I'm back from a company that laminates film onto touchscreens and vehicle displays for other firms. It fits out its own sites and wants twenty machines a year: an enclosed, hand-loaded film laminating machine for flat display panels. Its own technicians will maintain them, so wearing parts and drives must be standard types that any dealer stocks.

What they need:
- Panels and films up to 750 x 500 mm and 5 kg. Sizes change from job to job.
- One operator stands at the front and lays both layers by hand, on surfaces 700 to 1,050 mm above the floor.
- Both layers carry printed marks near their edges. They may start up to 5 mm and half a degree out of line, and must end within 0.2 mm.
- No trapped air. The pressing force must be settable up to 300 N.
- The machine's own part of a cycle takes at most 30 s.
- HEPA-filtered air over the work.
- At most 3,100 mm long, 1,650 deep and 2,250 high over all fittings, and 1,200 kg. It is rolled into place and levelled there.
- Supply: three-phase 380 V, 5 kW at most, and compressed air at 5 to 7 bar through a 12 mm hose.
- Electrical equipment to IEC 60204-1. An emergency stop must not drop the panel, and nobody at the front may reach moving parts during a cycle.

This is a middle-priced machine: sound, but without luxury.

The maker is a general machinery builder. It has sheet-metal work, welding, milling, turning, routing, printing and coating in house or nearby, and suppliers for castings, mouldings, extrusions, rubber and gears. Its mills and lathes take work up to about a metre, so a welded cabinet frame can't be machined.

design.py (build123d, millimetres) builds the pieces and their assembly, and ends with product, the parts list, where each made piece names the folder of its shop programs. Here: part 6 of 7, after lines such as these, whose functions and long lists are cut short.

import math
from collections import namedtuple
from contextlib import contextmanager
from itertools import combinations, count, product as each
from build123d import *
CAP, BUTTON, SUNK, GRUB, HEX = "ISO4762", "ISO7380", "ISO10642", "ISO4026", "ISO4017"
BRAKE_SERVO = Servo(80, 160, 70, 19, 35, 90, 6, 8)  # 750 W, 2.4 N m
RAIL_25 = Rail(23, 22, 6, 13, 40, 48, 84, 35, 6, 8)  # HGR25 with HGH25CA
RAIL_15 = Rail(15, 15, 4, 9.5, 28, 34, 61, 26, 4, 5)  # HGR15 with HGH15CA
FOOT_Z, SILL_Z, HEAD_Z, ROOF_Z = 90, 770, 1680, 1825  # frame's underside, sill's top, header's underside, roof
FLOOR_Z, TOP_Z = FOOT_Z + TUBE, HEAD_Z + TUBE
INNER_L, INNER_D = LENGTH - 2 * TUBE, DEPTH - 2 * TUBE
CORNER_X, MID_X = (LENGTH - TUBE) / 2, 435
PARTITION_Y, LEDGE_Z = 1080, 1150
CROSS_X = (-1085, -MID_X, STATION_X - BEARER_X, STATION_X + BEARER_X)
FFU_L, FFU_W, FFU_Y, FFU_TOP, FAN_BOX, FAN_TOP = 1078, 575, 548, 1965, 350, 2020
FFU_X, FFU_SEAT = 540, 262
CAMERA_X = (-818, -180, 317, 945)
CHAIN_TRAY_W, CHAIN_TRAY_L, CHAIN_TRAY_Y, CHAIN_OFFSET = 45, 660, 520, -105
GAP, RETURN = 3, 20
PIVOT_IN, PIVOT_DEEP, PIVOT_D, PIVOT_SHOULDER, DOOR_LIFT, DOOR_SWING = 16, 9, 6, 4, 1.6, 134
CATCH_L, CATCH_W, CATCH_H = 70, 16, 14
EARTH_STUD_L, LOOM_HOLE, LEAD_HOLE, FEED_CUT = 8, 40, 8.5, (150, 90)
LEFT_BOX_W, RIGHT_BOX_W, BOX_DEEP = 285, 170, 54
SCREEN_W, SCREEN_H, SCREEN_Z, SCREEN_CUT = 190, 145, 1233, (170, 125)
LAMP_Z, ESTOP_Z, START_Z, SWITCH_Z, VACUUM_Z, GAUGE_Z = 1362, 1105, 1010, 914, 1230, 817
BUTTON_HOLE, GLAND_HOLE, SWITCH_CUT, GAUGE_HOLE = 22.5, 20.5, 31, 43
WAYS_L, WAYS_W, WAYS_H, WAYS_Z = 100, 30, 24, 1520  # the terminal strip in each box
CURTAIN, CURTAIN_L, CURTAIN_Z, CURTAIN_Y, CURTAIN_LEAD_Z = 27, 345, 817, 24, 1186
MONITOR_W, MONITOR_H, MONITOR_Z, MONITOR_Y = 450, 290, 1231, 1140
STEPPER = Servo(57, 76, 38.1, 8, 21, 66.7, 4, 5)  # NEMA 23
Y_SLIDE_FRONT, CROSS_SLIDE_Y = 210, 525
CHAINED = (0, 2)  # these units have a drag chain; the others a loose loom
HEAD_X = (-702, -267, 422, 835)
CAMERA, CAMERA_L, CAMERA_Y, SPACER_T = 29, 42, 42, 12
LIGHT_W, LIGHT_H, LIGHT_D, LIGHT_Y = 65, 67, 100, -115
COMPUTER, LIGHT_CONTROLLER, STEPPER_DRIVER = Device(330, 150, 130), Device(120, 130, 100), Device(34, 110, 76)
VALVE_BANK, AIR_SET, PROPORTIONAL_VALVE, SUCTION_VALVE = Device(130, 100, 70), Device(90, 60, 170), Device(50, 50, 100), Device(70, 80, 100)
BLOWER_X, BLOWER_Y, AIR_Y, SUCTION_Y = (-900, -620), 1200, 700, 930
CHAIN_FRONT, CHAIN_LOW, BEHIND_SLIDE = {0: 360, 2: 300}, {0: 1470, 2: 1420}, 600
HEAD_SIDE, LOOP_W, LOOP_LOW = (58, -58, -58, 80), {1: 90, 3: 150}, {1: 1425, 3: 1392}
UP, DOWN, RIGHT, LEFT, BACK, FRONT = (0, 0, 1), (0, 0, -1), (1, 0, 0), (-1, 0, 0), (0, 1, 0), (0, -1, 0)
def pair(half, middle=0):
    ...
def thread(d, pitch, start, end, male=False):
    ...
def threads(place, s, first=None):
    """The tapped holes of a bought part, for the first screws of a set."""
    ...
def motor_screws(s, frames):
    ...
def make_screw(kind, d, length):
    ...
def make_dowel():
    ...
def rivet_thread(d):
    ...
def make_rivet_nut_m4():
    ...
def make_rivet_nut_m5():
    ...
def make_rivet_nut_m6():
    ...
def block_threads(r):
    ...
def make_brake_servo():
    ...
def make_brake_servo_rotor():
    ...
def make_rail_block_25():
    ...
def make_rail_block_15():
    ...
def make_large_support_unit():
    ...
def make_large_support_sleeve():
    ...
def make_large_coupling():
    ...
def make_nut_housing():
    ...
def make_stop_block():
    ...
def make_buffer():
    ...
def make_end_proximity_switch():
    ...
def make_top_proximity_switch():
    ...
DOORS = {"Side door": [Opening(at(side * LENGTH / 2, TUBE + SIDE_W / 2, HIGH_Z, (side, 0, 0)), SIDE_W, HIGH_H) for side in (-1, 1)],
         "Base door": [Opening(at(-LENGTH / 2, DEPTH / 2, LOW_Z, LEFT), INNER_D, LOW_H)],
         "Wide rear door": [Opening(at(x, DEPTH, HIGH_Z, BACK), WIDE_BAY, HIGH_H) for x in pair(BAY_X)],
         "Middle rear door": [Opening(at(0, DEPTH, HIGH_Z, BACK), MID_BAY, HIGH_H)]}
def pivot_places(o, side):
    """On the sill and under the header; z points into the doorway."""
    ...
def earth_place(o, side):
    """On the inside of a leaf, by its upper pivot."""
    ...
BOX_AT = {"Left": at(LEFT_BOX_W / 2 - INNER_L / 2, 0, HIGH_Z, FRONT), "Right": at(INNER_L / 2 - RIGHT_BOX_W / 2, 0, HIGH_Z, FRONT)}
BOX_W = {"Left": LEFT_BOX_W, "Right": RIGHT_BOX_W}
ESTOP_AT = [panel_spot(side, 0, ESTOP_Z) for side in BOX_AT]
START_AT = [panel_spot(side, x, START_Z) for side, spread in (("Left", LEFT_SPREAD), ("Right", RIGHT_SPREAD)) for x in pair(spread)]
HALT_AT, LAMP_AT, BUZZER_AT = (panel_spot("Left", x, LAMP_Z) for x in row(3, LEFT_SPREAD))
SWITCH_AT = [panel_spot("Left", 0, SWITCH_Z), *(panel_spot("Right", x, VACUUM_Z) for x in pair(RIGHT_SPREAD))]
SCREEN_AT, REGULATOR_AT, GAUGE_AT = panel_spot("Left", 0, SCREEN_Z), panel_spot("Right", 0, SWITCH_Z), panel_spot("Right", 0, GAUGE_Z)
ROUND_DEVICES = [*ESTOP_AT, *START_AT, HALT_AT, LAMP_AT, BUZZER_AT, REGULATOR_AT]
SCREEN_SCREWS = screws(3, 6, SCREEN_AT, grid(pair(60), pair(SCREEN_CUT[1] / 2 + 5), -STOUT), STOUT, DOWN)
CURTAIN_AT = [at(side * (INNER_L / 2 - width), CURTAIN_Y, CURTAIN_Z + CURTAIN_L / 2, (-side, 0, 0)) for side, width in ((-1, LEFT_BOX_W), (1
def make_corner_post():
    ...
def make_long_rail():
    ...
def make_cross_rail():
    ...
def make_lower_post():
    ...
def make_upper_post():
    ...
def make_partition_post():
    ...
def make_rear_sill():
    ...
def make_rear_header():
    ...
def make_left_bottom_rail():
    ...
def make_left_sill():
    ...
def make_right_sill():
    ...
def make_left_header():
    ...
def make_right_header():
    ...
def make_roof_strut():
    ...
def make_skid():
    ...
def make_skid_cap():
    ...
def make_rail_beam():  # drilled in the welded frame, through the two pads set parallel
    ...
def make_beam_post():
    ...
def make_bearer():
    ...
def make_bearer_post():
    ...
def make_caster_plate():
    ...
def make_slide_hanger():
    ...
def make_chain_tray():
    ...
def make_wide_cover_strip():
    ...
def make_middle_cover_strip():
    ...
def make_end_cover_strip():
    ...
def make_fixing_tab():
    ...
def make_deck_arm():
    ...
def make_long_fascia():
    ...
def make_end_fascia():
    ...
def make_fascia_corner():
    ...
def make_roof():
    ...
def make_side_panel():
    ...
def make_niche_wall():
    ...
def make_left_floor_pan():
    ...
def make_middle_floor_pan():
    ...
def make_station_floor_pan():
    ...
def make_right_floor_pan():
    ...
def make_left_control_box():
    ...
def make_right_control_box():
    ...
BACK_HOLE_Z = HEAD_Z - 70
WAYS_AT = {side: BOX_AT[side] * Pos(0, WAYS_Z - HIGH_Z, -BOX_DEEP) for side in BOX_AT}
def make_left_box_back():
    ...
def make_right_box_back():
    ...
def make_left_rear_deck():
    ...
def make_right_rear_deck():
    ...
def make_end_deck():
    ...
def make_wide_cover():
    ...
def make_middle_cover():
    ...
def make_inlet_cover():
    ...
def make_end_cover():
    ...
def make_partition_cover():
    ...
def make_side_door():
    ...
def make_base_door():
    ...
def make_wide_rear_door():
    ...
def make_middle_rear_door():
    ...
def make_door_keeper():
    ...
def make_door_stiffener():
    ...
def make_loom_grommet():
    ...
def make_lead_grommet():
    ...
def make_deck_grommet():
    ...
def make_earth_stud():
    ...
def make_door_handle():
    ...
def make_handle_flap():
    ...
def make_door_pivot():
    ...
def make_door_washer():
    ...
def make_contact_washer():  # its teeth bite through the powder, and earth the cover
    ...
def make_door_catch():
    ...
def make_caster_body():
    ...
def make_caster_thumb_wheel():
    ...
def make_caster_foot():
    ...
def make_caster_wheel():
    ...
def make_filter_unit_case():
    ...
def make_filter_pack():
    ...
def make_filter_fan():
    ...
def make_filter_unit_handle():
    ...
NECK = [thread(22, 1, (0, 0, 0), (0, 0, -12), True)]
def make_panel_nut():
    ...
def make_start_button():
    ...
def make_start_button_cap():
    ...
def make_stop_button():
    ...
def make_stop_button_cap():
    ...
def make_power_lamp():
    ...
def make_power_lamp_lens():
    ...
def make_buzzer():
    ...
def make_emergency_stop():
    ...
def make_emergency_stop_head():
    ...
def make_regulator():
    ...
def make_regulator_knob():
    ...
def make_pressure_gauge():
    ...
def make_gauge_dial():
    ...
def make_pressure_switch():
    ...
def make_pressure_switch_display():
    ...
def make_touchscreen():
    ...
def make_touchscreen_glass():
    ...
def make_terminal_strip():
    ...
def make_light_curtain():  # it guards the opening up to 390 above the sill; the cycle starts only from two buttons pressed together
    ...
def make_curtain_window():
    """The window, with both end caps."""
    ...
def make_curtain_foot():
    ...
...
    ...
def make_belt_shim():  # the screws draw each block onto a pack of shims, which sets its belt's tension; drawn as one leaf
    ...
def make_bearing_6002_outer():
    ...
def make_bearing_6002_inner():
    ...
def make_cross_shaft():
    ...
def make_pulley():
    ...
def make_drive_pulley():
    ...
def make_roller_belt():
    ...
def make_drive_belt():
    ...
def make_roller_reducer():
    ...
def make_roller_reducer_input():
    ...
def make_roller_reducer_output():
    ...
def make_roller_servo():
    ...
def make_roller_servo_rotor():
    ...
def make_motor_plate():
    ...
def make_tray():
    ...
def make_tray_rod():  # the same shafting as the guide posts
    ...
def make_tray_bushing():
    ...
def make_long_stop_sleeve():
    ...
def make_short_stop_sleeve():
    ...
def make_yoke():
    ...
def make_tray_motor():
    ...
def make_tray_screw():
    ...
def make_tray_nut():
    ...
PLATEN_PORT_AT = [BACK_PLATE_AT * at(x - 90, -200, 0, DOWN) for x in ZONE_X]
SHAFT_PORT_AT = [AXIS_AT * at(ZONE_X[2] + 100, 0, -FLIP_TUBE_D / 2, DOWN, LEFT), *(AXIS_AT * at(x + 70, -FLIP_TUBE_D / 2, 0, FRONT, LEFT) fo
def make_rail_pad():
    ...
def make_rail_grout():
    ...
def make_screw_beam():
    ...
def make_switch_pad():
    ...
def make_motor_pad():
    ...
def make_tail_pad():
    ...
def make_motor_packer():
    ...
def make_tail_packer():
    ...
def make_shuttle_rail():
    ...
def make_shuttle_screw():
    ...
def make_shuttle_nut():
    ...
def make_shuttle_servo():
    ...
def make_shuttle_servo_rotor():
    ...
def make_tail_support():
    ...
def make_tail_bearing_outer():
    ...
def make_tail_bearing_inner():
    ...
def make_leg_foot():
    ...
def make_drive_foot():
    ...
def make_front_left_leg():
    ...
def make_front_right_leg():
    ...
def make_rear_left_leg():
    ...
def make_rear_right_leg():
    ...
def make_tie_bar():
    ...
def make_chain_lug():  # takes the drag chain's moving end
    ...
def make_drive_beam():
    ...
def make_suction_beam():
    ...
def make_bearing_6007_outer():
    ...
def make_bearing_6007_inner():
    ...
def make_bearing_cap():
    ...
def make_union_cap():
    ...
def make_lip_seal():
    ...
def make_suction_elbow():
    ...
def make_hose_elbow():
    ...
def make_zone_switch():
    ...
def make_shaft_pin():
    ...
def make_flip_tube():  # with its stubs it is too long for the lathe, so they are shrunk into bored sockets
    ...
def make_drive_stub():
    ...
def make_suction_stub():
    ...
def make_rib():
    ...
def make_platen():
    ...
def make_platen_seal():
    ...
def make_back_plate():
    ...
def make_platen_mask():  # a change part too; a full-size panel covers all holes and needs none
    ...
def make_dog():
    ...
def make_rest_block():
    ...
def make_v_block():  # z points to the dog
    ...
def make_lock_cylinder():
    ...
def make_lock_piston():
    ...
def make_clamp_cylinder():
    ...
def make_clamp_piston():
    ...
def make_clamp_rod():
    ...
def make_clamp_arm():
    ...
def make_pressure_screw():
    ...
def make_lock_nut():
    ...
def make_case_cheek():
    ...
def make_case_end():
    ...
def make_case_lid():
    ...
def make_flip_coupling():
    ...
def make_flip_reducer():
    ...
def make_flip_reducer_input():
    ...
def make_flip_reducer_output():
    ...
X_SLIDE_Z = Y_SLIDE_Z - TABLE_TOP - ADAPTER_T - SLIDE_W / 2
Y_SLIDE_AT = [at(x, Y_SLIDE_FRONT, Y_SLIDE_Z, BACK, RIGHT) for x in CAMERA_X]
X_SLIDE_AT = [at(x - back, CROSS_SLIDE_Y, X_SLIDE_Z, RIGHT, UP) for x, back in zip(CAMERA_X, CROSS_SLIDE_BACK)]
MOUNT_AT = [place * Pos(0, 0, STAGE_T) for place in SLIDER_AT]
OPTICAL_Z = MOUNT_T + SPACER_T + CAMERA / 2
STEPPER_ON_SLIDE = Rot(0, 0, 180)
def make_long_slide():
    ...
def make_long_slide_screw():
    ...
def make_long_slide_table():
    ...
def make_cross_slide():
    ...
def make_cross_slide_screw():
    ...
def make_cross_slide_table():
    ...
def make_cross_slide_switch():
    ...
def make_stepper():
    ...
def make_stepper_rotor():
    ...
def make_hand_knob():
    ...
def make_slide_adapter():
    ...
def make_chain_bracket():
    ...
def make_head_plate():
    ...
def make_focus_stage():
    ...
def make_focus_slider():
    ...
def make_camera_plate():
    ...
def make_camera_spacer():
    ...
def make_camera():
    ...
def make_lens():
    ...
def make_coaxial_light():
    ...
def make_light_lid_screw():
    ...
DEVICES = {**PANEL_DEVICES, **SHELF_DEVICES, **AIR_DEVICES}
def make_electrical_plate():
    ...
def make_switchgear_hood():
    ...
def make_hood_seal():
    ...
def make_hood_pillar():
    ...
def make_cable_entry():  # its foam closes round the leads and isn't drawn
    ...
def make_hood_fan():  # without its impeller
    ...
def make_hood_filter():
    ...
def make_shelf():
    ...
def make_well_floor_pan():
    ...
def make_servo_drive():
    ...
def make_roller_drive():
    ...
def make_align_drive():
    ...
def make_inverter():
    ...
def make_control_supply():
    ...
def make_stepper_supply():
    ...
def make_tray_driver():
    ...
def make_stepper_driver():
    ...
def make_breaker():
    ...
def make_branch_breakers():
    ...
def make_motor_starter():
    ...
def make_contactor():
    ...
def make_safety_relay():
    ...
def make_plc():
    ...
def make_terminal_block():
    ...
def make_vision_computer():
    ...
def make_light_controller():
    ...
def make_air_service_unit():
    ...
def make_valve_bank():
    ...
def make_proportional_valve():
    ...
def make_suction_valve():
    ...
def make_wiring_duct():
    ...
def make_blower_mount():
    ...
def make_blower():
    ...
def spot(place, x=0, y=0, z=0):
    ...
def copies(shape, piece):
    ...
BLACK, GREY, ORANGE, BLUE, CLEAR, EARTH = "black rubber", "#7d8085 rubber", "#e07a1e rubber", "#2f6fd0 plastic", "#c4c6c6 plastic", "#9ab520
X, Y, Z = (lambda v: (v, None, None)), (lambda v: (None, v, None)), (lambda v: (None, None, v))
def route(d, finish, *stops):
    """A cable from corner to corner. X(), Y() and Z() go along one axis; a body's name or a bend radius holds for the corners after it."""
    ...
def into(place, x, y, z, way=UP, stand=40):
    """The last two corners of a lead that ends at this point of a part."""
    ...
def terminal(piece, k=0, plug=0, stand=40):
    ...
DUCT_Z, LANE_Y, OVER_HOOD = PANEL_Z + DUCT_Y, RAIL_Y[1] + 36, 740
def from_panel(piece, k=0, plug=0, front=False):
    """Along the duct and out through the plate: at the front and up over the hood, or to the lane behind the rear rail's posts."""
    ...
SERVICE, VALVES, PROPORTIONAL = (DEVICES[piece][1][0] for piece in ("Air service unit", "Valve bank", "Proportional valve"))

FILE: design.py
for shaft_port, platen_port, sag in zip(SHAFT_PORT_AT, PLATEN_PORT_AT, (730, 850, 850)):
    start, end = (into(port, 22, 0, 14, RIGHT, 30) for port in (shaft_port, platen_port))
    route(12, BLACK, "platen", 250, *start[::-1], ((start[0][0] + end[0][0]) / 2, (start[0][1] + end[0][1]) / 2, sag), *end)

# Operator's panels: one loom to the terminal strip in each box, and from there a lead to each device
for side, devices in (("Left", [HALT_AT, LAMP_AT, BUZZER_AT, ESTOP_AT[0], *START_AT[:2], SWITCH_AT[0]]), ("Right", [*SWITCH_AT[1:], ESTOP_AT[1], *START_AT[2:]])):
    sign, middle = (-1, 1)[side == "Right"], BOX_AT[side].position.X
    edge = sign * (INNER_L / 2 - 14)
    way = [X(-1300)] if side == "Left" else [X(1315), Y(100)]
    route(10, BLACK, *from_panel("Terminal block", plug=1, front=side == "Left"), *way, Z(BACK_HOLE_Z - 200), (way[0][0], 135, BACK_HOLE_Z - 100), Z(BACK_HOLE_Z + 8), X(middle), Y(BOX_DEEP - WAYS_H / 2), Z(WAYS_Z + WAYS_W / 2))
    down = lambda k: [spot(WAYS_AT[side], sign * (9 * k - 36), -WAYS_W / 2, WAYS_H / 2), Z(WAYS_Z - 45), (edge, 30, WAYS_Z - 70)]
    for k, place in enumerate(devices):
        x, _, z = spot(place)
        route(4, BLUE, *down(k), Z(z + 40), (x, 25, z + 40), Z(z + (10 if place in ROUND_DEVICES else 15)))
    x, _, z = spot(CURTAIN_AT[sign > 0], 0, CURTAIN_L / 2 + 8, 4 + CURTAIN / 2)
    route(4, BLACK, *down(7), Z(CURTAIN_LEAD_Z + 130), (x + sign * 38, CURTAIN_Y, CURTAIN_LEAD_Z + 130), Z(CURTAIN_LEAD_Z), X(x), Z(z))
    if side == "Left":
        route(6, GREY, *down(8), Z(SCREEN_Z), (SCREEN_AT.position.X - SCREEN_CUT[0] / 2 + 1, 20, SCREEN_Z))


def into_box(side, k):
    """A tube along the floor's front edge, up behind that control box, in at its grommet and across to its inner wall."""
    sign, dx, dz = (-1, 1)[side == "Right"], (10, -10)[k % 2], (0, 8)[k // 2]
    corner = [X(1100), (1200, 85, FLOOR_Z + 60)] if sign > 0 else [X(CROSS_X[0]), Z(OVER_HOOD)]
    return [Y(125 + 8 * k), *corner, X(sign * (1320 - 7 * k)), Z(BACK_HOLE_Z + dz), X(BOX_AT[side].position.X + dx), Y(40), Z(BACK_HOLE_Z - 60), X(sign * (INNER_L / 2 - BOX_W[side] + 16))]


route(6, BLUE, spot(SERVICE, 0, -AIR_SET.height / 2, 60), *into_box("Right", 0), Z(SWITCH_Z), X(REGULATOR_AT.position.X - 10))
route(6, BLUE, spot(VALVES, 0, -VALVE_BANK.height / 2, 50), *into_box("Right", 1), Z(SWITCH_Z + 45), X(REGULATOR_AT.position.X), Z(SWITCH_Z + 10))
for place, side, k, valve in zip(SWITCH_AT, ("Left", "Right", "Right"), (0, 2, 3), (0, 0, 1)):
    start, (x, _, z) = spot(DEVICES["Suction valve"][1][valve], 20, -SUCTION_VALVE.height / 2, 50 + 5 * k), spot(place)
    inner = math.copysign(INNER_L / 2 - BOX_W[side] + 16, x)
    route(4, CLEAR, start, Y(AIR_Y + 150), X(start[0] + 30 + 40 * valve), *into_box(side, k), Z(z + 120), (inner, 20, z + 60), Z(z - 45), X(x), Z(z - SWITCH_CUT / 2))
route(6, BLUE, spot(REGULATOR_AT, 0, -10, -30), spot(GAUGE_AT, 0, GAUGE_HOLE / 2, -30))

# Upper compartments, filter units and monitor
ROOF_RUN, LOOM_Z, LOOM_Y = ROOF_Z - 40, LEDGE_Z + 200, 1290


def riser(k, source):
    """Up behind the left control box, and back under the roof."""
    return [*from_panel(source, plug=1, front=True), X(9 * k - 1288), Z(ROOF_RUN), Y(LOOM_Y + 9 * (k - 3))]


for k, (d, source, piece) in enumerate(((8, "Branch breakers", "Vision computer"), (6, "PLC", "Vision computer"), (6, "Terminal block", "Light controller"), (4, "Safety relay", "Vision computer"))):
    end = terminal(piece, plug=k % 2)
    route(d, BLACK, *riser((0, 1, 2, 9)[k], source), Z(LOOM_Z), (*end[0][:2], LOOM_Z), end[1])
for k, x in enumerate(pair(FFU_X), 3):
    route(7, BLACK, *riser(k, "Branch breakers"), X(x - 300), Y(FFU_Y + FFU_W / 2))
supplied = [terminal("Stepper driver", k, 1) for k in range(len(DEVICES["Stepper driver"][1]))]
route(8, BLUE, *riser(6, "Stepper supply"), X(supplied[-1][0][0]), Z(LOOM_Z + 100), (*supplied[-1][0][:2], LOOM_Z), supplied[-1][1])
for first, second in zip(supplied, supplied[1:]):
    route(6, BLUE, *first[::-1], *second)
route(5, GREY, *terminal("Vision computer")[::-1], *terminal("Light controller", stand=70))
NICHE_Z = LEDGE_Z + 50
COMPUTER_PORT = spot(DEVICES["Vision computer"][1][0], COMPUTER.width / 2, 55, 50)
route(7, GREY, COMPUTER_PORT, X(MID_X + 60), Z(LEDGE_Z + 130), X(terminal("Stepper driver")[0][0]), terminal("Stepper driver")[1])
route(6, BLACK, COMPUTER_PORT, X(-30), Z(MONITOR_Z + 70), Y(MONITOR_Y + 40))
route(6, BLACK, (-223, 1180, LEDGE_Z + 50), X(-190), (-150, 1170, LEDGE_Z + 4), X(-90), (-50, 1170, MONITOR_Z + 10), Z(MONITOR_Z + 40))
route(7, BLACK, *riser(5, "Branch breakers"), Z(LOOM_Z - 20), X(-470), Z(NICHE_Z), X(-380), (-258, 1297, LEDGE_Z + 20), Y(1245))
route(3, BLACK, COMPUTER_PORT, X(-380), Z(LEDGE_Z + 2), X(285), Y(1236))


# Doors: an earth strap from each leaf to its upper pivot, and the catches' reed contacts in two loops from the safety relay
def to_catch(o):
    return into(o.place, 0, (o.height - CATCH_H) / 2, -RETURN - CATCH_W, DOWN, 45)


for piece, openings in DOORS.items():
    for k, (o, side) in enumerate(each(openings, (1, -1)), 1):
        route(3, EARTH, f"{piece.lower()} {k}", spot(earth_place(o, side), z=EARTH_STUD_L), *into(pivot_places(o, side)[1], 0, 0, PIVOT_SHOULDER + 4, stand=22))
for plug in (0, 1):
    end = to_catch(DOORS["Base door"][0])
    route(3, CLEAR, *from_panel("Safety relay", plug=plug, front=True), X(end[0][0]), Y(end[0][1]), *end)
CATCHES = [to_catch(o) for o in (DOORS["Side door"][0], DOORS["Wide rear door"][0], DOORS["Middle rear door"][0], DOORS["Wide rear door"][1], DOORS["Side door"][1])]
for k, end in enumerate((CATCHES[0], CATCHES[-1]), 7):
    route(3, CLEAR, *riser(k, "Safety relay"), X(end[0][0]), Y(end[0][1]), *end)
for first, second in zip(CATCHES, CATCHES[1:]):
    route(3, CLEAR, *first[::-1], Z(ROOF_RUN), Y(CATCHES[1][0][1]), X(second[0][0]), Y(second[0][1]), *second)


# Camera units: the leads come over the partition and run forward under the chain trays
def from_shelf(device, x):
    return [*device[::-1], Z(ROOF_RUN - 20), X(x), Y(960), Z(HEAD_Z - 22)]


def to_carriage(k, device, offset):
    """Forward under the chain tray, and round the drag chain or through a loop to the cross slide."""
    x = CAMERA_X[k] + CHAIN_OFFSET + offset
    if k in CHAINED:
        return [*from_shelf(device, x), 90, Y(CHAIN_FRONT[k]), f"camera {k + 1} Y", Z(CHAIN_LOW[k]), 40]
    return [*from_shelf(device, x), Y(800), f"camera {k + 1} Y", (x, BEHIND_SLIDE + 60, X_SLIDE_Z), Y(BEHIND_SLIDE)]


def to_head(k, device, offset):
    side, focus = HEAD_X[k] + HEAD_SIDE[k], f"camera {k + 1} focus"
    if k in CHAINED:
        return [*to_carriage(k, device, offset), Y(560), (CAMERA_X[k] - 40, 560, 1495 + offset), Y(BEHIND_SLIDE + 60), focus, X(side)]
    return [*to_carriage(k, device, offset), X(side - LOOP_W[k]), 80, Z(LOOP_LOW[k]), focus, X(side), 36, Z(1505)]


def stepper_plug(slide):
    return into(slide * STEPPER_ON_SLIDE, STEPPER.flange / 2 + 10, 0, -0.55 * STEPPER.length, RIGHT, 32)


for k in CHAINED:  # each drag chain is drawn as a sleeve round its leads
    route(30, BLACK, (CAMERA_X[k] + CHAIN_OFFSET, BEHIND_SLIDE, HEAD_Z - 22), 90, Y(CHAIN_FRONT[k]), f"camera {k + 1} Y", Z(CHAIN_LOW[k]), Y(CROSS_SLIDE_Y - 30))
for k in range(len(CAMERA_X)):
    end = stepper_plug(Y_SLIDE_AT[k])
    route(6, BLACK, *from_shelf(terminal("Stepper driver", 2 * k), end[0][0]), Y(end[0][1] + 60), *end)
    end = stepper_plug(X_SLIDE_AT[k])
    way = [(*end[0][:2], CHAIN_LOW[k])] if k in CHAINED else [X(end[0][0]), Z(end[0][2]), end[0]]
    route(10, BLACK, *to_carriage(k, terminal("Stepper driver", 2 * k + 1), -10), *way, end[1])
    x, y, z = spot(MOUNT_AT[k], 0, CAMERA_Y + CAMERA_L / 2 + 14, OPTICAL_Z)
    route(9, BLACK, *to_head(k, terminal("Vision computer", plug=1), 0), Y(y), Z(z + 32), X(x), Z(z))
    x, y, z = spot(MOUNT_AT[k], math.copysign(24, HEAD_SIDE[k]), LIGHT_Y + LIGHT_H / 2, OPTICAL_Z + 40)
    route(9, BLACK, *to_head(k, terminal("Light controller", plug=1), 9), Y(y), (x, y, z + 40), Z(z))


if __name__ == "__main__":
    assembly = Compound(children=[
        *copies(make_rivet_nut_m4(), "Rivet nut M4"),  # Rivet nut M4
        *copies(make_rivet_nut_m5(), "Rivet nut M5"),  # Rivet nut M5
        *copies(make_rivet_nut_m6(), "Rivet nut M6"),  # Rivet nut M6
        *copies(make_dowel(), "Dowel"),  # Dowel
        *copies(make_brake_servo(), "Brake servo"),  # Brake servo
        *copies(make_brake_servo_rotor(), "Brake servo rotor"),  # Brake servo rotor
        *copies(make_rail_block_25(), "Rail block 25"),  # Rail block 25
        *copies(make_rail_block_15(), "Rail block 15"),  # Rail block 15
        *copies(make_large_support_unit(), "Large support unit"),  # Large support unit
        *copies(make_large_support_sleeve(), "Large support sleeve"),  # Large support sleeve
        *copies(make_large_coupling(), "Large coupling"),  # Large coupling
        *copies(make_nut_housing(), "Nut housing"),  # Nut housing
        *copies(make_stop_block(), "Stop block"),  # Stop block
        *copies(make_buffer(), "Buffer"),  # Buffer
        *copies(make_end_proximity_switch(), "End proximity switch"),  # End proximity switch
        *copies(make_top_proximity_switch(), "Top proximity switch"),  # Top proximity switch
        *copies(make_corner_post(), "Corner post"),  # Corner post
        *copies(make_long_rail(), "Long rail"),  # Long rail
        *copies(make_cross_rail(), "Cross rail"),  # Cross rail
        *copies(make_lower_post(), "Lower post"),  # Lower post
        *copies(make_upper_post(), "Upper post"),  # Upper post
        *copies(make_partition_post(), "Partition post"),  # Partition post
        *copies(make_rear_sill(), "Rear sill"),  # Rear sill
        *copies(make_rear_header(), "Rear header"),  # Rear header
        *copies(make_left_bottom_rail(), "Left bottom rail"),  # Left bottom rail
        *copies(make_left_sill(), "Left sill"),  # Left sill
        *copies(make_right_sill(), "Right sill"),  # Right sill
        *copies(make_left_header(), "Left header"),  # Left header
        *copies(make_right_header(), "Right header"),  # Right header
        *copies(make_roof_strut(), "Roof strut"),  # Roof strut
        *copies(make_skid(), "Skid"),  # Skid
        *copies(make_skid_cap(), "Skid cap"),  # Skid cap
        *copies(make_rail_beam(), "Rail beam"),  # Rail beam
        *copies(make_beam_post(), "Beam post"),  # Beam post
        *copies(make_bearer(), "Bearer"),  # Bearer
        *copies(make_bearer_post(), "Bearer post"),  # Bearer post
        *copies(make_caster_plate(), "Caster plate"),  # Caster plate
        *copies(make_slide_hanger(), "Slide hanger"),  # Slide hanger
        *copies(make_chain_tray(), "Chain tray"),  # Chain tray
        *copies(make_wide_cover_strip(), "Wide cover strip"),  # Wide cover strip
        *copies(make_middle_cover_strip(), "Middle cover strip"),  # Middle cover strip
        *copies(make_end_cover_strip(), "End cover strip"),  # End cover strip
        *copies(make_fixing_tab(), "Fixing tab"),  # Fixing tab
        *copies(make_deck_arm(), "Deck arm"),  # Deck arm
        *copies(make_long_fascia(), "Long fascia"),  # Long fascia
        *copies(make_end_fascia(), "End fascia"),  # End fascia
        *copies(make_fascia_corner(), "Fascia corner"),  # Fascia corner
        *copies(make_roof(), "Roof"),  # Roof
        *copies(make_side_panel(), "Side panel"),  # Side panel
        *copies(make_niche_wall(), "Niche wall"),  # Niche wall
        *copies(make_left_floor_pan(), "Left floor pan"),  # Left floor pan
        *copies(make_middle_floor_pan(), "Middle floor pan"),  # Middle floor pan
        *copies(make_station_floor_pan(), "Station floor pan"),  # Station floor pan
        *copies(make_right_floor_pan(), "Right floor pan"),  # Right floor pan
        *copies(make_left_control_box(), "Left control box"),  # Left control box
        *copies(make_right_control_box(), "Right control box"),  # Right control box
        *copies(make_left_box_back(), "Left box back"),  # Left box back
        *copies(make_right_box_back(), "Right box back"),  # Right box back
        *copies(make_left_rear_deck(), "Left rear deck"),  # Left rear deck
        *copies(make_right_rear_deck(), "Right rear deck"),  # Right rear deck
        *copies(make_end_deck(), "End deck"),  # End deck
        *copies(make_wide_cover(), "Wide cover"),  # Wide cover
        *copies(make_middle_cover(), "Middle cover"),  # Middle cover
        *copies(make_inlet_cover(), "Inlet cover"),  # Inlet cover
        *copies(make_end_cover(), "End cover"),  # End cover
        *copies(make_partition_cover(), "Partition cover"),  # Partition cover
        *copies(make_side_door(), "Side door"),  # Side door
        *copies(make_base_door(), "Base door"),  # Base door
        *copies(make_wide_rear_door(), "Wide rear door"),  # Wide rear door
        *copies(make_middle_rear_door(), "Middle rear door"),  # Middle rear door
        *copies(make_door_stiffener(), "Door stiffener"),  # Door stiffener
        *copies(make_door_keeper(), "Door keeper"),  # Door keeper
        *copies(make_loom_grommet(), "Loom grommet"),  # Loom grommet
        *copies(make_lead_grommet(), "Lead grommet"),  # Lead grommet
        *copies(make_deck_grommet(), "Deck grommet"),  # Deck grommet
        *copies(make_earth_stud(), "Earth stud"),  # Earth stud
        *copies(make_door_handle(), "Door handle"),  # Door handle
        *copies(make_handle_flap(), "Handle flap"),  # Handle flap
        *copies(make_door_pivot(), "Door pivot"),  # Door pivot
        *copies(make_door_washer(), "Door washer"),  # Door washer
        *copies(make_contact_washer(), "Contact washer"),  # Contact washer
        *copies(make_door_catch(), "Door catch"),  # Door catch
        *copies(make_caster_body(), "Caster body"),  # Caster body
        *copies(make_caster_thumb_wheel(), "Caster thumb wheel"),  # Caster thumb wheel
        *copies(make_caster_foot(), "Caster foot"),  # Caster foot
        *copies(make_caster_wheel(), "Caster wheel"),  # Caster wheel
        *copies(make_filter_unit_case(), "Filter unit case"),  # Filter unit case
        *copies(make_filter_pack(), "Filter pack"),  # Filter pack
        *copies(make_filter_fan(), "Filter fan"),  # Filter fan
        *copies(make_filter_unit_handle(), "Filter unit handle"),  # Filter unit handle
        *copies(make_panel_nut(), "Panel nut"),  # Panel nut
        *copies(make_start_button(), "Start button"),  # Start button
        *copies(make_start_button_cap(), "Start button cap"),  # Start button cap
        *copies(make_stop_button(), "Stop button"),  # Stop button
        *copies(make_stop_button_cap(), "Stop button cap"),  # Stop button cap
        *copies(make_power_lamp(), "Power lamp"),  # Power lamp
        *copies(make_power_lamp_lens(), "Power lamp lens"),  # Power lamp lens
        *copies(make_buzzer(), "Buzzer"),  # Buzzer
        *copies(make_emergency_stop(), "Emergency stop"),  # Emergency stop
        *copies(make_emergency_stop_head(), "Emergency stop head"),  # Emergency stop head
        *copies(make_regulator(), "Regulator"),  # Regulator
        *copies(make_regulator_knob(), "Regulator knob"),  # Regulator knob

        *copies(make_pressure_gauge(), "Pressure gauge"),  # Pressure gauge
        *copies(make_gauge_dial(), "Gauge dial"),  # Gauge dial
        *copies(make_pressure_switch(), "Pressure switch"),  # Pressure switch
        *copies(make_pressure_switch_display(), "Pressure switch display"),  # Pressure switch display
        *copies(make_touchscreen(), "Touchscreen"),  # Touchscreen
        *copies(make_touchscreen_glass(), "Touchscreen glass"),  # Touchscreen glass
        *copies(make_terminal_strip(), "Terminal strip"),  # Terminal strip
        *copies(make_light_curtain(), "Light curtain"),  # Light curtain
        *copies(make_curtain_window(), "Curtain window"),  # Curtain window
        *copies(make_curtain_foot(), "Curtain foot"),  # Curtain foot
        *copies(make_cable_gland(), "Cable gland"),  # Cable gland
        *copies(make_gland_nut(), "Gland nut"),  # Gland nut
        *copies(make_air_coupling(), "Air coupling"),  # Air coupling
        *copies(make_main_switch(), "Main switch"),  # Main switch
        *copies(make_monitor(), "Monitor"),  # Monitor
        *copies(make_monitor_screen(), "Monitor screen"),  # Monitor screen
        *copies(make_mouse(), "Mouse"),  # Mouse
        *copies(make_socket_box(), "Socket box"),  # Socket box
        *copies(make_socket_plug(), "Socket plug"),  # Socket plug
        *copies(make_bearer_pad(), "Bearer pad"),  # Bearer pad
        *copies(make_level_shim(), "Level shim"),  # Level shim
        *copies(make_base_plate(), "Base plate"),  # Base plate
        *copies(make_motor_riser(), "Motor riser"),  # Motor riser
        *copies(make_wedge_rail(), "Wedge rail"),  # Wedge rail
        *copies(make_wedge_frame(), "Wedge frame"),  # Wedge frame
        *copies(make_wedge(), "Wedge"),  # Wedge
        *copies(make_post_bushing(), "Post bushing"),  # Post bushing
        *copies(make_guide_post(), "Guide post"),  # Guide post
        *copies(make_post_cap(), "Post cap"),  # Post cap
        *copies(make_lift_plate(), "Lift plate"),  # Lift plate
        *copies(make_follower_block(), "Follower block"),  # Follower block
        *copies(make_follower_stud(), "Follower stud"),  # Follower stud
        *copies(make_follower_nut(), "Follower nut"),  # Follower nut
        *copies(make_follower_roller(), "Follower roller"),  # Follower roller
        *copies(make_lift_screw(), "Lift screw"),  # Lift screw
        *copies(make_lift_nut(), "Lift nut"),  # Lift nut
        *copies(make_module_base(), "Module base"),  # Module base
        *copies(make_module_lower_slide(), "Module lower slide"),  # Module lower slide
        *copies(make_module_upper_slide(), "Module upper slide"),  # Module upper slide
        *copies(make_module_ring(), "Module ring"),  # Module ring
        *copies(make_small_support_unit(), "Small support unit"),  # Small support unit
        *copies(make_small_support_sleeve(), "Small support sleeve"),  # Small support sleeve
        *copies(make_small_coupling(), "Small coupling"),  # Small coupling
        *copies(make_align_screw(), "Align screw"),  # Align screw
        *copies(make_align_nut(), "Align nut"),  # Align nut
        *copies(make_align_servo(), "Align servo"),  # Align servo
        *copies(make_align_servo_rotor(), "Align servo rotor"),  # Align servo rotor
        *copies(make_box_floor(), "Box floor"),  # Box floor
        *copies(make_lead_gland(), "Lead gland"),  # Lead gland
        *copies(make_suction_port(), "Suction port"),  # Suction port
        *copies(make_box_side_wall(), "Box side wall"),  # Box side wall
        *copies(make_box_idler_wall(), "Box idler wall"),  # Box idler wall
        *copies(make_box_drive_wall(), "Box drive wall"),  # Box drive wall
        *copies(make_rim_block(), "Rim block"),  # Rim block
        *copies(make_rim_gasket(), "Rim gasket"),  # Rim gasket
        *copies(make_long_mesh_bar(), "Long mesh bar"),  # Long mesh bar
        *copies(make_short_mesh_bar(), "Short mesh bar"),  # Short mesh bar
        *copies(make_mesh(), "Mesh"),  # Mesh
        *copies(make_mesh_mask(), "Mesh mask"),  # Mesh mask
        *copies(make_mesh_border(), "Mesh border"),  # Mesh border
        *copies(make_roller_rail(), "Roller rail"),  # Roller rail
        *copies(make_carriage_cheek(), "Carriage cheek"),  # Carriage cheek
        *copies(make_cross_beam(), "Cross beam"),  # Cross beam
        *copies(make_roller_cylinder(), "Roller cylinder"),  # Roller cylinder
        *copies(make_roller_cylinder_table(), "Roller cylinder table"),  # Roller cylinder table
        *copies(make_roller_beam(), "Roller beam"),  # Roller beam
        *copies(make_roller_bracket(), "Roller bracket"),  # Roller bracket
        *copies(make_bearing_6901_outer(), "Bearing 6901 outer"),  # Bearing 6901 outer
        *copies(make_bearing_6901_inner(), "Bearing 6901 inner"),  # Bearing 6901 inner
        *copies(make_roller_core(), "Roller core"),  # Roller core
        *copies(make_roller_stub(), "Roller stub"),  # Roller stub
        *copies(make_roller_cover(), "Roller cover"),  # Roller cover
        *copies(make_backer_cradle(), "Backer cradle"),  # Backer cradle
        *copies(make_backer(), "Backer"),  # Backer
        *copies(make_backer_pin(), "Backer pin"),  # Backer pin
        *copies(make_belt_clamp(), "Belt clamp"),  # Belt clamp
        *copies(make_belt_jaw(), "Belt jaw"),  # Belt jaw
        *copies(make_pillow_block(), "Pillow block"),  # Pillow block
        *copies(make_belt_shim(), "Belt shim"),  # Belt shim
        *copies(make_bearing_6002_outer(), "Bearing 6002 outer"),  # Bearing 6002 outer
        *copies(make_bearing_6002_inner(), "Bearing 6002 inner"),  # Bearing 6002 inner
        *copies(make_cross_shaft(), "Cross shaft"),  # Cross shaft
        *copies(make_pulley(), "Pulley"),  # Pulley
        *copies(make_drive_pulley(), "Drive pulley"),  # Drive pulley
        *copies(make_roller_belt(), "Roller belt"),  # Roller belt
        *copies(make_drive_belt(), "Drive belt"),  # Drive belt
        *copies(make_roller_reducer(), "Roller reducer"),  # Roller reducer
        *copies(make_roller_reducer_input(), "Roller reducer input"),  # Roller reducer input
        *copies(make_roller_reducer_output(), "Roller reducer output"),  # Roller reducer output
        *copies(make_roller_servo(), "Roller servo"),  # Roller servo
        *copies(make_roller_servo_rotor(), "Roller servo rotor"),  # Roller servo rotor
        *copies(make_motor_plate(), "Motor plate"),  # Motor plate
        *copies(make_tray(), "Tray"),  # Tray
        *copies(make_tray_rod(), "Tray rod"),  # Tray rod
        *copies(make_tray_bushing(), "Tray bushing"),  # Tray bushing
        *copies(make_long_stop_sleeve(), "Long stop sleeve"),  # Long stop sleeve
        *copies(make_short_stop_sleeve(), "Short stop sleeve"),  # Short stop sleeve
        *copies(make_yoke(), "Yoke"),  # Yoke
        *copies(make_tray_motor(), "Tray motor"),  # Tray motor
        *copies(make_tray_screw(), "Tray screw"),  # Tray screw
        *copies(make_tray_nut(), "Tray nut"),  # Tray nut
        *copies(make_rail_pad(), "Rail pad"),  # Rail pad
        *copies(make_rail_grout(), "Rail grout"),  # Rail grout
        *copies(make_screw_beam(), "Screw beam"),  # Screw beam
        *copies(make_switch_pad(), "Switch pad"),  # Switch pad
        *copies(make_motor_pad(), "Motor pad"),  # Motor pad
        *copies(make_tail_pad(), "Tail pad"),  # Tail pad
        *copies(make_motor_packer(), "Motor packer"),  # Motor packer
        *copies(make_tail_packer(), "Tail packer"),  # Tail packer
        *copies(make_shuttle_rail(), "Shuttle rail"),  # Shuttle rail
        *copies(make_shuttle_screw(), "Shuttle screw"),  # Shuttle screw
        *copies(make_shuttle_nut(), "Shuttle nut"),  # Shuttle nut
        *copies(make_shuttle_servo(), "Shuttle servo"),  # Shuttle servo
        *copies(make_shuttle_servo_rotor(), "Shuttle servo rotor"),  # Shuttle servo rotor
        *copies(make_tail_support(), "Tail support"),  # Tail support
        *copies(make_tail_bearing_outer(), "Tail bearing outer"),  # Tail bearing outer
        *copies(make_tail_bearing_inner(), "Tail bearing inner"),  # Tail bearing inner
        *copies(make_leg_foot(), "Leg foot"),  # Leg foot
        *copies(make_drive_foot(), "Drive foot"),  # Drive foot
        *copies(make_front_left_leg(), "Front left leg"),  # Front left leg
        *copies(make_front_right_leg(), "Front right leg"),  # Front right leg
        *copies(make_rear_left_leg(), "Rear left leg"),  # Rear left leg
        *copies(make_rear_right_leg(), "Rear right leg"),  # Rear right leg
        *copies(make_tie_bar(), "Tie bar"),  # Tie bar
        *copies(make_chain_lug(), "Chain lug"),  # Chain lug
        *copies(make_drive_beam(), "Drive beam"),  # Drive beam
        *copies(make_suction_beam(), "Suction beam"),  # Suction beam
        *copies(make_bearing_6007_outer(), "Bearing 6007 outer"),  # Bearing 6007 outer
        *copies(make_bearing_6007_inner(), "Bearing 6007 inner"),  # Bearing 6007 inner
        *copies(make_bearing_cap(), "Bearing cap"),  # Bearing cap
        *copies(make_union_cap(), "Union cap"),  # Union cap
        *copies(make_lip_seal(), "Lip seal"),  # Lip seal
        *copies(make_suction_elbow(), "Suction elbow"),  # Suction elbow
        *copies(make_hose_elbow(), "Hose elbow"),  # Hose elbow
        *copies(make_zone_switch(), "Zone switch"),  # Zone switch
        *copies(make_flip_tube(), "Flip tube"),  # Flip tube
        *copies(make_shaft_pin(), "Shaft pin"),  # Shaft pin
        *copies(make_drive_stub(), "Drive stub"),  # Drive stub
        *copies(make_suction_stub(), "Suction stub"),  # Suction stub
        *copies(make_rib(), "Rib"),  # Rib
        *copies(make_platen(), "Platen"),  # Platen
        *copies(make_platen_seal(), "Platen seal"),  # Platen seal
        *copies(make_back_plate(), "Back plate"),  # Back plate
        *copies(make_platen_mask(), "Platen mask"),  # Platen mask
        *copies(make_dog(), "Dog"),  # Dog
        *copies(make_rest_block(), "Rest block"),  # Rest block
        *copies(make_v_block(), "V block"),  # V block
        *copies(make_lock_cylinder(), "Lock cylinder"),  # Lock cylinder
        *copies(make_lock_piston(), "Lock piston"),  # Lock piston
        *copies(make_clamp_cylinder(), "Clamp cylinder"),  # Clamp cylinder
        *copies(make_clamp_piston(), "Clamp piston"),  # Clamp piston
        *copies(make_clamp_rod(), "Clamp rod"),  # Clamp rod
        *copies(make_clamp_arm(), "Clamp arm"),  # Clamp arm
        *copies(make_pressure_screw(), "Pressure screw"),  # Pressure screw
        *copies(make_lock_nut(), "Lock nut"),  # Lock nut
        *copies(make_case_cheek(), "Case cheek"),  # Case cheek
        *copies(make_case_end(), "Case end"),  # Case end
        *copies(make_case_lid(), "Case lid"),  # Case lid
        *copies(make_flip_coupling(), "Flip coupling"),  # Flip coupling
        *copies(make_flip_reducer(), "Flip reducer"),  # Flip reducer
        *copies(make_flip_reducer_input(), "Flip reducer input"),  # Flip reducer input
        *copies(make_flip_reducer_output(), "Flip reducer output"),  # Flip reducer output
        *copies(make_long_slide(), "Long slide"),  # Long slide
        *copies(make_long_slide_screw(), "Long slide screw"),  # Long slide screw
        *copies(make_long_slide_table(), "Long slide table"),  # Long slide table
        *copies(make_cross_slide(), "Cross slide"),  # Cross slide
        *copies(make_cross_slide_screw(), "Cross slide screw"),  # Cross slide screw
        *copies(make_cross_slide_table(), "Cross slide table"),  # Cross slide table
        *copies(make_cross_slide_switch(), "Cross slide switch"),  # Cross slide switch
        *copies(make_stepper(), "Stepper"),  # Stepper
        *copies(make_stepper_rotor(), "Stepper rotor"),  # Stepper rotor
        *copies(make_hand_knob(), "Hand knob"),  # Hand knob
        *copies(make_slide_adapter(), "Slide adapter"),  # Slide adapter
        *copies(make_chain_bracket(), "Chain bracket"),  # Chain bracket
        *copies(make_head_plate(), "Head plate"),  # Head plate
        *copies(make_focus_stage(), "Focus stage"),  # Focus stage
        *copies(make_focus_slider(), "Focus slider"),  # Focus slider
        *copies(make_camera_plate(), "Camera plate"),  # Camera plate
        *copies(make_camera_spacer(), "Camera spacer"),  # Camera spacer
        *copies(make_camera(), "Camera"),  # Camera
        *copies(make_lens(), "Lens"),  # Lens
        *copies(make_coaxial_light(), "Coaxial light"),  # Coaxial light
        *copies(make_light_lid_screw(), "Light lid screw"),  # Light lid screw
        *copies(make_electrical_plate(), "Electrical plate"),  # Electrical plate
        *copies(make_switchgear_hood(), "Switchgear hood"),  # Switchgear hood
        *copies(make_hood_seal(), "Hood seal"),  # Hood seal
        *copies(make_hood_pillar(), "Hood pillar"),  # Hood pillar
        *copies(make_cable_entry(), "Cable entry"),  # Cable entry
        *copies(make_hood_fan(), "Hood fan"),  # Hood fan
        *copies(make_hood_filter(), "Hood filter"),  # Hood filter
        *copies(make_shelf(), "Shelf"),  # Shelf
        *copies(make_well_floor_pan(), "Well floor pan"),  # Well floor pan
        *copies(make_servo_drive(), "Servo drive"),  # Servo drive
        *copies(make_roller_drive(), "Roller drive"),  # Roller drive
        *copies(make_align_drive(), "Align drive"),  # Align drive
        *copies(make_inverter(), "Inverter"),  # Inverter
        *copies(make_control_supply(), "Control supply"),  # Control supply
        *copies(make_stepper_supply(), "Stepper supply"),  # Stepper supply
        *copies(make_tray_driver(), "Tray driver"),  # Tray driver
        *copies(make_stepper_driver(), "Stepper driver"),  # Stepper driver
        *copies(make_breaker(), "Breaker"),  # Breaker
        *copies(make_branch_breakers(), "Branch breakers"),  # Branch breakers
        *copies(make_motor_starter(), "Motor starter"),  # Motor starter
        *copies(make_contactor(), "Contactor"),  # Contactor
        *copies(make_safety_relay(), "Safety relay"),  # Safety relay
        *copies(make_plc(), "PLC"),  # PLC
        *copies(make_terminal_block(), "Terminal block"),  # Terminal block
        *copies(make_vision_computer(), "Vision computer"),  # Vision computer
        *copies(make_light_controller(), "Light controller"),  # Light controller
        *copies(make_air_service_unit(), "Air service unit"),  # Air service unit
        *copies(make_valve_bank(), "Valve bank"),  # Valve bank
        *copies(make_proportional_valve(), "Proportional valve"),  # Proportional valve
        *copies(make_suction_valve(), "Suction valve"),  # Suction valve
        *copies(make_wiring_duct(), "Wiring duct"),  # Wiring duct
        *copies(make_blower_mount(), "Blower mount"),  # Blower mount
        *copies(make_blower(), "Blower"),  # Blower
        *copies(make_screw(BUTTON, 4, 6), "Button screw M4x6"),  # Button screw M4x6
        *copies(make_screw(BUTTON, 3, 6), "Button screw M3x6"),  # Button screw M3x6
        *copies(make_screw(BUTTON, 4, 8), "Button screw M4x8"),  # Button screw M4x8
        *copies(make_screw(BUTTON, 5, 8), "Button screw M5x8"),  # Button screw M5x8
        *copies(make_screw(CAP, 3, 6), "Cap screw M3x6"),  # Cap screw M3x6
        *copies(make_screw(CAP, 3, 18), "Cap screw M3x18"),  # Cap screw M3x18
        *copies(make_screw(CAP, 4, 8), "Cap screw M4x8"),  # Cap screw M4x8
        *copies(make_screw(CAP, 4, 10), "Cap screw M4x10"),  # Cap screw M4x10
        *copies(make_screw(CAP, 4, 12), "Cap screw M4x12"),  # Cap screw M4x12
        *copies(make_screw(CAP, 4, 16), "Cap screw M4x16"),  # Cap screw M4x16
        *copies(make_screw(CAP, 4, 20), "Cap screw M4x20"),  # Cap screw M4x20
        *copies(make_screw(CAP, 4, 22), "Cap screw M4x22"),  # Cap screw M4x22
        *copies(make_screw(CAP, 4, 40), "Cap screw M4x40"),  # Cap screw M4x40
        *copies(make_screw(CAP, 4, 45), "Cap screw M4x45"),  # Cap screw M4x45
        *copies(make_screw(CAP, 5, 10), "Cap screw M5x10"),  # Cap screw M5x10
        *copies(make_screw(CAP, 5, 12), "Cap screw M5x12"),  # Cap screw M5x12
        *copies(make_screw(CAP, 5, 16), "Cap screw M5x16"),  # Cap screw M5x16
        *copies(make_screw(CAP, 5, 20), "Cap screw M5x20"),  # Cap screw M5x20
        *copies(make_screw(CAP, 5, 25), "Cap screw M5x25"),  # Cap screw M5x25
        *copies(make_screw(CAP, 5, 30), "Cap screw M5x30"),  # Cap screw M5x30
        *copies(make_screw(CAP, 5, 35), "Cap screw M5x35"),  # Cap screw M5x35
        *copies(make_screw(CAP, 5, 40), "Cap screw M5x40"),  # Cap screw M5x40
        *copies(make_screw(CAP, 6, 12), "Cap screw M6x12"),  # Cap screw M6x12
        *copies(make_screw(CAP, 6, 16), "Cap screw M6x16"),  # Cap screw M6x16
        *copies(make_screw(CAP, 6, 20), "Cap screw M6x20"),  # Cap screw M6x20
        *copies(make_screw(CAP, 6, 25), "Cap screw M6x25"),  # Cap screw M6x25
        *copies(make_screw(CAP, 6, 35), "Cap screw M6x35"),  # Cap screw M6x35
        *copies(make_screw(CAP, 8, 22), "Cap screw M8x22"),  # Cap screw M8x22
        *copies(make_screw(CAP, 8, 25), "Cap screw M8x25"),  # Cap screw M8x25
        *copies(make_screw(CAP, 8, 30), "Cap screw M8x30"),  # Cap screw M8x30
        *copies(make_screw(CAP, 8, 35), "Cap screw M8x35"),  # Cap screw M8x35
        *copies(make_screw(CAP, 8, 90), "Cap screw M8x90"),  # Cap screw M8x90
        *copies(make_screw(CAP, 10, 30), "Cap screw M10x30"),  # Cap screw M10x30
        *copies(make_screw(CAP, 10, 55), "Cap screw M10x55"),  # Cap screw M10x55
        *copies(make_screw(SUNK, 3, 22), "Countersunk screw M3x22"),  # Countersunk screw M3x22
        *copies(make_screw(SUNK, 4, 12), "Countersunk screw M4x12"),  # Countersunk screw M4x12
        *copies(make_screw(SUNK, 4, 16), "Countersunk screw M4x16"),  # Countersunk screw M4x16
        *copies(make_screw(SUNK, 5, 16), "Countersunk screw M5x16"),  # Countersunk screw M5x16
        *copies(make_screw(SUNK, 8, 20), "Countersunk screw M8x20"),  # Countersunk screw M8x20
        *copies(make_screw(SUNK, 6, 30), "Countersunk screw M6x30"),  # Countersunk screw M6x30
        *copies(make_screw(HEX, 6, 10), "Hex screw M6x10"),  # Hex screw M6x10
        *copies(make_screw(HEX, 8, 35), "Hex screw M8x35"),  # Hex screw M8x35
        *copies(make_screw(GRUB, 4, 4), "Set screw M4x4"),  # Set screw M4x4
        *copies(make_screw(GRUB, 4, 8), "Set screw M4x8"),  # Set screw M4x8
        *copies(make_screw(GRUB, 6, 16), "Set screw M6x16"),  # Set screw M6x16
    ])

    WHITE = "#dedfe2 paint"
    product = {
        "name": "Flip-platen film laminator 750 x 500",
        "yearly": 20,
        "pieces": {
            "Rivet nut M4": {"bought": "steel rivet nut M4, knurled, thin head", "finish": "zinc steel", "grams": 1.2, "threads": rivet_thread(4)},
            "Rivet nut M5": {"bought": "steel rivet nut M5, knurled, thin head", "finish": "zinc steel", "grams": 1.7, "threads": rivet_thread(5)},
            "Rivet nut M6": {"bought": "steel rivet nut M6, knurled, thin head", "finish": "zinc steel", "grams": 3.5, "threads": rivet_thread(6)},
            "Dowel": {"bought": "ISO2338 6x16"},
            "Brake servo": {"bought": "AC servo motor 750 W 220 V 3000 rpm with 24 V brake and 17-bit absolute encoder", "finish": "black paint", "grams": 2700},
            "Brake servo rotor": {"bought": "AC servo motor 750 W 220 V 3000 rpm with 24 V brake and 17-bit absolute encoder", "finish": "steel", "grams": 900},
            "Rail block 25": {"bought": "linear guide HGH25CA on HGR25", "finish": "steel", "grams": 510, "threads": block_threads(RAIL_25)},
            "Rail block 15": {"bought": "linear guide HGH15CA on HGR15", "finish": "steel", "grams": 180, "threads": block_threads(RAIL_15)},
            "Large support unit": {"bought": "ball screw support unit MBK20 with motor bracket and paired angular-contact bearings", "finish": "blackened steel", "grams": 2300, "threads": threads(Location(), motor_screws(BRAKE_SERVO, Location()))},
            "Large support sleeve": {"bought": "ball screw support unit MBK20 with motor bracket and paired angular-contact bearings", "finish": "steel", "grams": 220},
            "Large coupling": {"bought": "disc clamp coupling D40 19 x 15", "finish": "aluminium", "grams": 130},
            "Nut housing": {"folder": "nut_housing", "material": "aluminium 6061-T6", "finish": "anodised aluminium"},
            "Stop block": {"folder": "stop_block", "material": "aluminium 6061-T6", "finish": "anodised aluminium"},
            "Buffer": {"bought": "urethane stop buffer 14 x 15 with M5 stud", "finish": "#c0281e plastic", "grams": 8, "threads": [thread(5, 0.8, (0, 0, 0), (0, 0, -10), True)]},
            "End proximity switch": {"bought": "inductive proximity switch 17 x 17, end sensing, 24 V NPN, 5 mm", "finish": "#e07a1e plastic", "grams": 25},
            "Top proximity switch": {"bought": "inductive proximity switch 17 x 17, top sensing, 24 V NPN, 5 mm on steel and aluminium", "finish": "#e07a1e plastic", "grams": 25},
            "Corner post": {"folder": "corner_post", "material": "mild steel S235", "finish": WHITE},
            "Long rail": {"folder": "long_rail", "material": "mild steel S235", "finish": WHITE},
            "Cross rail": {"folder": "cross_rail", "material": "mild steel S235", "finish": WHITE},
            "Lower post": {"folder": "lower_post", "material": "mild steel S235", "finish": WHITE},
            "Upper post": {"folder": "upper_post", "material": "mild steel S235", "finish": WHITE},
            "Partition post": {"folder": "partition_post", "material": "mild steel S235", "finish": WHITE},
            "Rear sill": {"folder": "rear_sill", "material": "mild steel S235", "finish": WHITE},
            "Rear header": {"folder": "rear_header", "material": "mild steel S235", "finish": WHITE},
            "Left bottom rail": {"folder": "left_bottom_rail", "material": "mild steel S235", "finish": WHITE},
            "Left sill": {"folder": "left_sill", "material": "mild steel S235", "finish": WHITE},
            "Right sill": {"folder": "right_sill", "material": "mild steel S235", "finish": WHITE},
            "Left header": {"folder": "left_header", "material": "mild steel S235", "finish": WHITE},
            "Right header": {"folder": "right_header", "material": "mild steel S235", "finish": WHITE},
            "Roof strut": {"folder": "roof_strut", "material": "mild steel S235", "finish": WHITE},
            "Skid": {"folder": "skid", "material": "mild steel S235", "finish": WHITE},
            "Skid cap": {"folder": "skid_cap", "material": "mild steel S235", "finish": WHITE},
            "Rail beam": {"folder": "rail_beam", "material": "mild steel S235", "finish": WHITE},
            "Beam post": {"folder": "beam_post", "material": "mild steel S235", "finish": WHITE},
            "Bearer": {"folder": "bearer", "material": "mild steel S235", "finish": WHITE},
            "Bearer post": {"folder": "bearer_post", "material": "mild steel S235", "finish": WHITE},
            "Caster plate": {"folder": "caster_plate", "material": "mild steel S235", "finish": WHITE},
            "Slide hanger": {"folder": "slide_hanger", "material": "mild steel S235", "finish": WHITE},
            "Chain tray": {"folder": "chain_tray", "material": "steel DC01", "finish": WHITE},
            "Wide cover strip": {"folder": "wide_cover_strip", "material": "mild steel S235", "finish": WHITE},
            "Middle cover strip": {"folder": "middle_cover_strip", "material": "mild steel S235", "finish": WHITE},
            "End cover strip": {"folder": "end_cover_strip", "material": "mild steel S235", "finish": WHITE},
            "Fixing tab": {"folder": "fixing_tab", "material": "mild steel S235", "finish": WHITE},
            "Deck arm": {"folder": "deck_arm", "material": "mild steel S235", "finish": WHITE},
            "Long fascia": {"folder": "long_fascia", "material": "steel DC01", "finish": WHITE},
            "End fascia": {"folder": "end_fascia", "material": "steel DC01", "finish": WHITE},
            "Fascia corner": {"folder": "fascia_corner", "material": "steel DC01", "finish": WHITE},
            "Roof": {"folder": "roof", "material": "steel DC01", "finish": WHITE},
            "Side panel": {"folder": "side_panel", "material": "steel DC01", "finish": WHITE},
            "Niche wall": {"folder": "niche_wall", "material": "steel DC01", "finish": WHITE},
            "Left floor pan": {"folder": "left_floor_pan", "material": "steel DC01", "finish": WHITE},
            "Middle floor pan": {"folder": "middle_floor_pan", "material": "steel DC01", "finish": WHITE},
            "Station floor pan": {"folder": "station_floor_pan", "material": "steel DC01", "finish": WHITE},
            "Right floor pan": {"folder": "right_floor_pan", "material": "steel DC01", "finish": WHITE},
            "Left control box": {"folder": "left_control_box", "material": "steel DC01", "finish": WHITE},
            "Right control box": {"folder": "right_control_box", "material": "steel DC01", "finish": WHITE},
            "Left box back": {"folder": "left_box_back", "material": "steel DC01", "finish": WHITE},
            "Right box back": {"folder": "right_box_back", "material": "steel DC01", "finish": WHITE},
            "Left rear deck": {"folder": "left_rear_deck", "material": "steel DC01", "finish": WHITE},
            "Right rear deck": {"folder": "right_rear_deck", "material": "steel DC01", "finish": WHITE},
            "End deck": {"folder": "end_deck", "material": "steel DC01", "finish": WHITE},
            "Wide cover": {"folder": "wide_cover", "material": "steel DC01", "finish": WHITE},
            "Middle cover": {"folder": "middle_cover", "material": "steel DC01", "finish": WHITE},
            "Inlet cover": {"folder": "inlet_cover", "material": "steel DC01", "finish": WHITE},
            "End cover": {"folder": "end_cover", "material": "steel DC01", "finish": WHITE},
            "Partition cover": {"folder": "partition_cover", "material": "steel DC01", "finish": WHITE},
            "Side door": {"folder": "side_door", "material": "steel DC01", "finish": WHITE},
            "Base door": {"folder": "base_door", "material": "steel DC01", "finish": WHITE},
            "Wide rear door": {"folder": "wide_rear_door", "material": "steel DC01", "finish": WHITE},
            "Middle rear door": {"folder": "middle_rear_door", "material": "steel DC01", "finish": WHITE},
            "Door stiffener": {"folder": "door_stiffener", "material": "steel DC01", "finish": WHITE},
            "Door keeper": {"folder": "door_keeper", "material": "steel DC01", "finish": WHITE},
            "Loom grommet": {"bought": "snap-in nylon cable grommet for a 40 hole", "finish": "white plastic", "grams": 4},
            "Lead grommet": {"bought": "snap-in nylon cable grommet for an 8.5 hole", "finish": "white plastic", "grams": 0.5},
            "Deck grommet": {"bought": "snap-in nylon cable grommet frame 150 x 90", "finish": "white plastic", "grams": 25},
            "Earth stud": {"bought": "weld stud M5 x 8 with ring terminal and nut", "finish": "zinc steel", "grams": 4, "material": "mild steel S235"},
            "Door handle": {"bought": "snap-in flush pull 30 x 110", "finish": "black plastic", "grams": 20},
            "Handle flap": {"bought": "snap-in flush pull 30 x 110", "finish": "chrome", "grams": 12},
            "Door pivot": {"bought": "shoulder screw 6 x 4, M5", "finish": "steel", "grams": 4, "threads": [thread(5, 0.8, (0, 0, 0), (0, 0, -9), True)]},
            "Door washer": {"bought": "NYLON M6"},
            "Contact washer": {"bought": "toothed contact washer M5, 14 x 1", "finish": "zinc steel", "grams": 1},
            "Door catch": {"bought": "double magnetic door catch 70 x 16, 40 N a leaf, with safety reed contacts", "finish": "white plastic", "grams": 35},
            "Caster body": {"bought": "levelling caster GD-60F, 250 kg", "finish": "#ece8dc paint", "grams": 620},
            "Caster thumb wheel": {"bought": "levelling caster GD-60F, 250 kg", "finish": "#d0201a plastic", "grams": 30},
            "Caster foot": {"bought": "levelling caster GD-60F, 250 kg", "finish": "black plastic", "grams": 140},
            "Caster wheel": {"bought": "levelling caster GD-60F, 250 kg", "finish": "black plastic", "grams": 60},
            "Filter unit case": {"bought": "fan filter unit 1078 x 575, 220 V 160 W, HEPA H14", "finish": "#cfd0d3 paint", "grams": 14000},
            "Filter pack": {"bought": "fan filter unit 1078 x 575, 220 V 160 W, HEPA H14", "finish": "#d8d9db paint", "grams": 6000},
            "Filter fan": {"bought": "fan filter unit 1078 x 575, 220 V 160 W, HEPA H14", "finish": "black plastic", "grams": 4000},
            "Filter unit handle": {"bought": "fan filter unit 1078 x 575, 220 V 160 W, HEPA H14", "finish": "black plastic", "grams": 60},
            "Panel nut": {"bought": "panel nut M22 x 1", "finish": "black plastic", "grams": 3, "threads": [thread(22, 1, (0, 0, 0), (0, 0, 6))]},
            "Start button": {"bought": "push button 22 mm, green, 24 V, 1 NO", "finish": "chrome", "grams": 30, "threads": NECK},
            "Start button cap": {"bought": "push button 22 mm, green, 24 V, 1 NO", "finish": "#12a070 plastic", "grams": 3},
            "Stop button": {"bought": "push button 22 mm, red, 24 V, 1 NC", "finish": "chrome", "grams": 30, "threads": NECK},
            "Stop button cap": {"bought": "push button 22 mm, red, 24 V, 1 NC", "finish": "#c8202a plastic", "grams": 3},
            "Power lamp": {"bought": "pilot lamp 22 mm, green, 24 V", "finish": "chrome", "grams": 20, "threads": NECK},
            "Power lamp lens": {"bought": "pilot lamp 22 mm, green, 24 V", "finish": "#2a9070 plastic", "grams": 1},
            "Buzzer": {"bought": "flashing buzzer 22 mm, 24 V", "finish": "#701820 plastic", "grams": 20, "threads": NECK},
            "Emergency stop": {"bought": "emergency stop button 22 mm, 2 NC, with guard", "finish": "#f2c200 plastic", "grams": 60, "threads": NECK},
            "Emergency stop head": {"bought": "emergency stop button 22 mm, 2 NC, with guard", "finish": "#e0302a plastic", "grams": 10},
            "Regulator": {"bought": "panel pressure regulator, 0.05 to 0.7 MPa, 6 mm push-in", "finish": "#d86a50 plastic", "grams": 90, "threads": NECK},
            "Regulator knob": {"bought": "panel pressure regulator, 0.05 to 0.7 MPa, 6 mm push-in", "finish": "#b9babc plastic", "grams": 12},
            "Pressure gauge": {"bought": "panel pressure gauge 56, 0 to 1 MPa, snap-in", "finish": "black plastic", "grams": 80},
            "Gauge dial": {"bought": "panel pressure gauge 56, 0 to 1 MPa, snap-in", "finish": "white plastic", "grams": 4},
            "Pressure switch": {"bought": "digital vacuum switch 31 x 31, 24 V, snap-in", "finish": "#e8e8e6 plastic", "grams": 60},
            "Pressure switch display": {"bought": "digital vacuum switch 31 x 31, 24 V, snap-in", "finish": "#303236 plastic", "grams": 2},
            "Touchscreen": {"bought": "touchscreen HMI 7 inch, 24 V 6 W", "finish": "black plastic", "grams": 520, "threads": threads(SCREEN_AT, SCREEN_SCREWS)},
            "Touchscreen glass": {"bought": "touchscreen HMI 7 inch, 24 V 6 W", "finish": "#3c4048 plastic", "grams": 60},
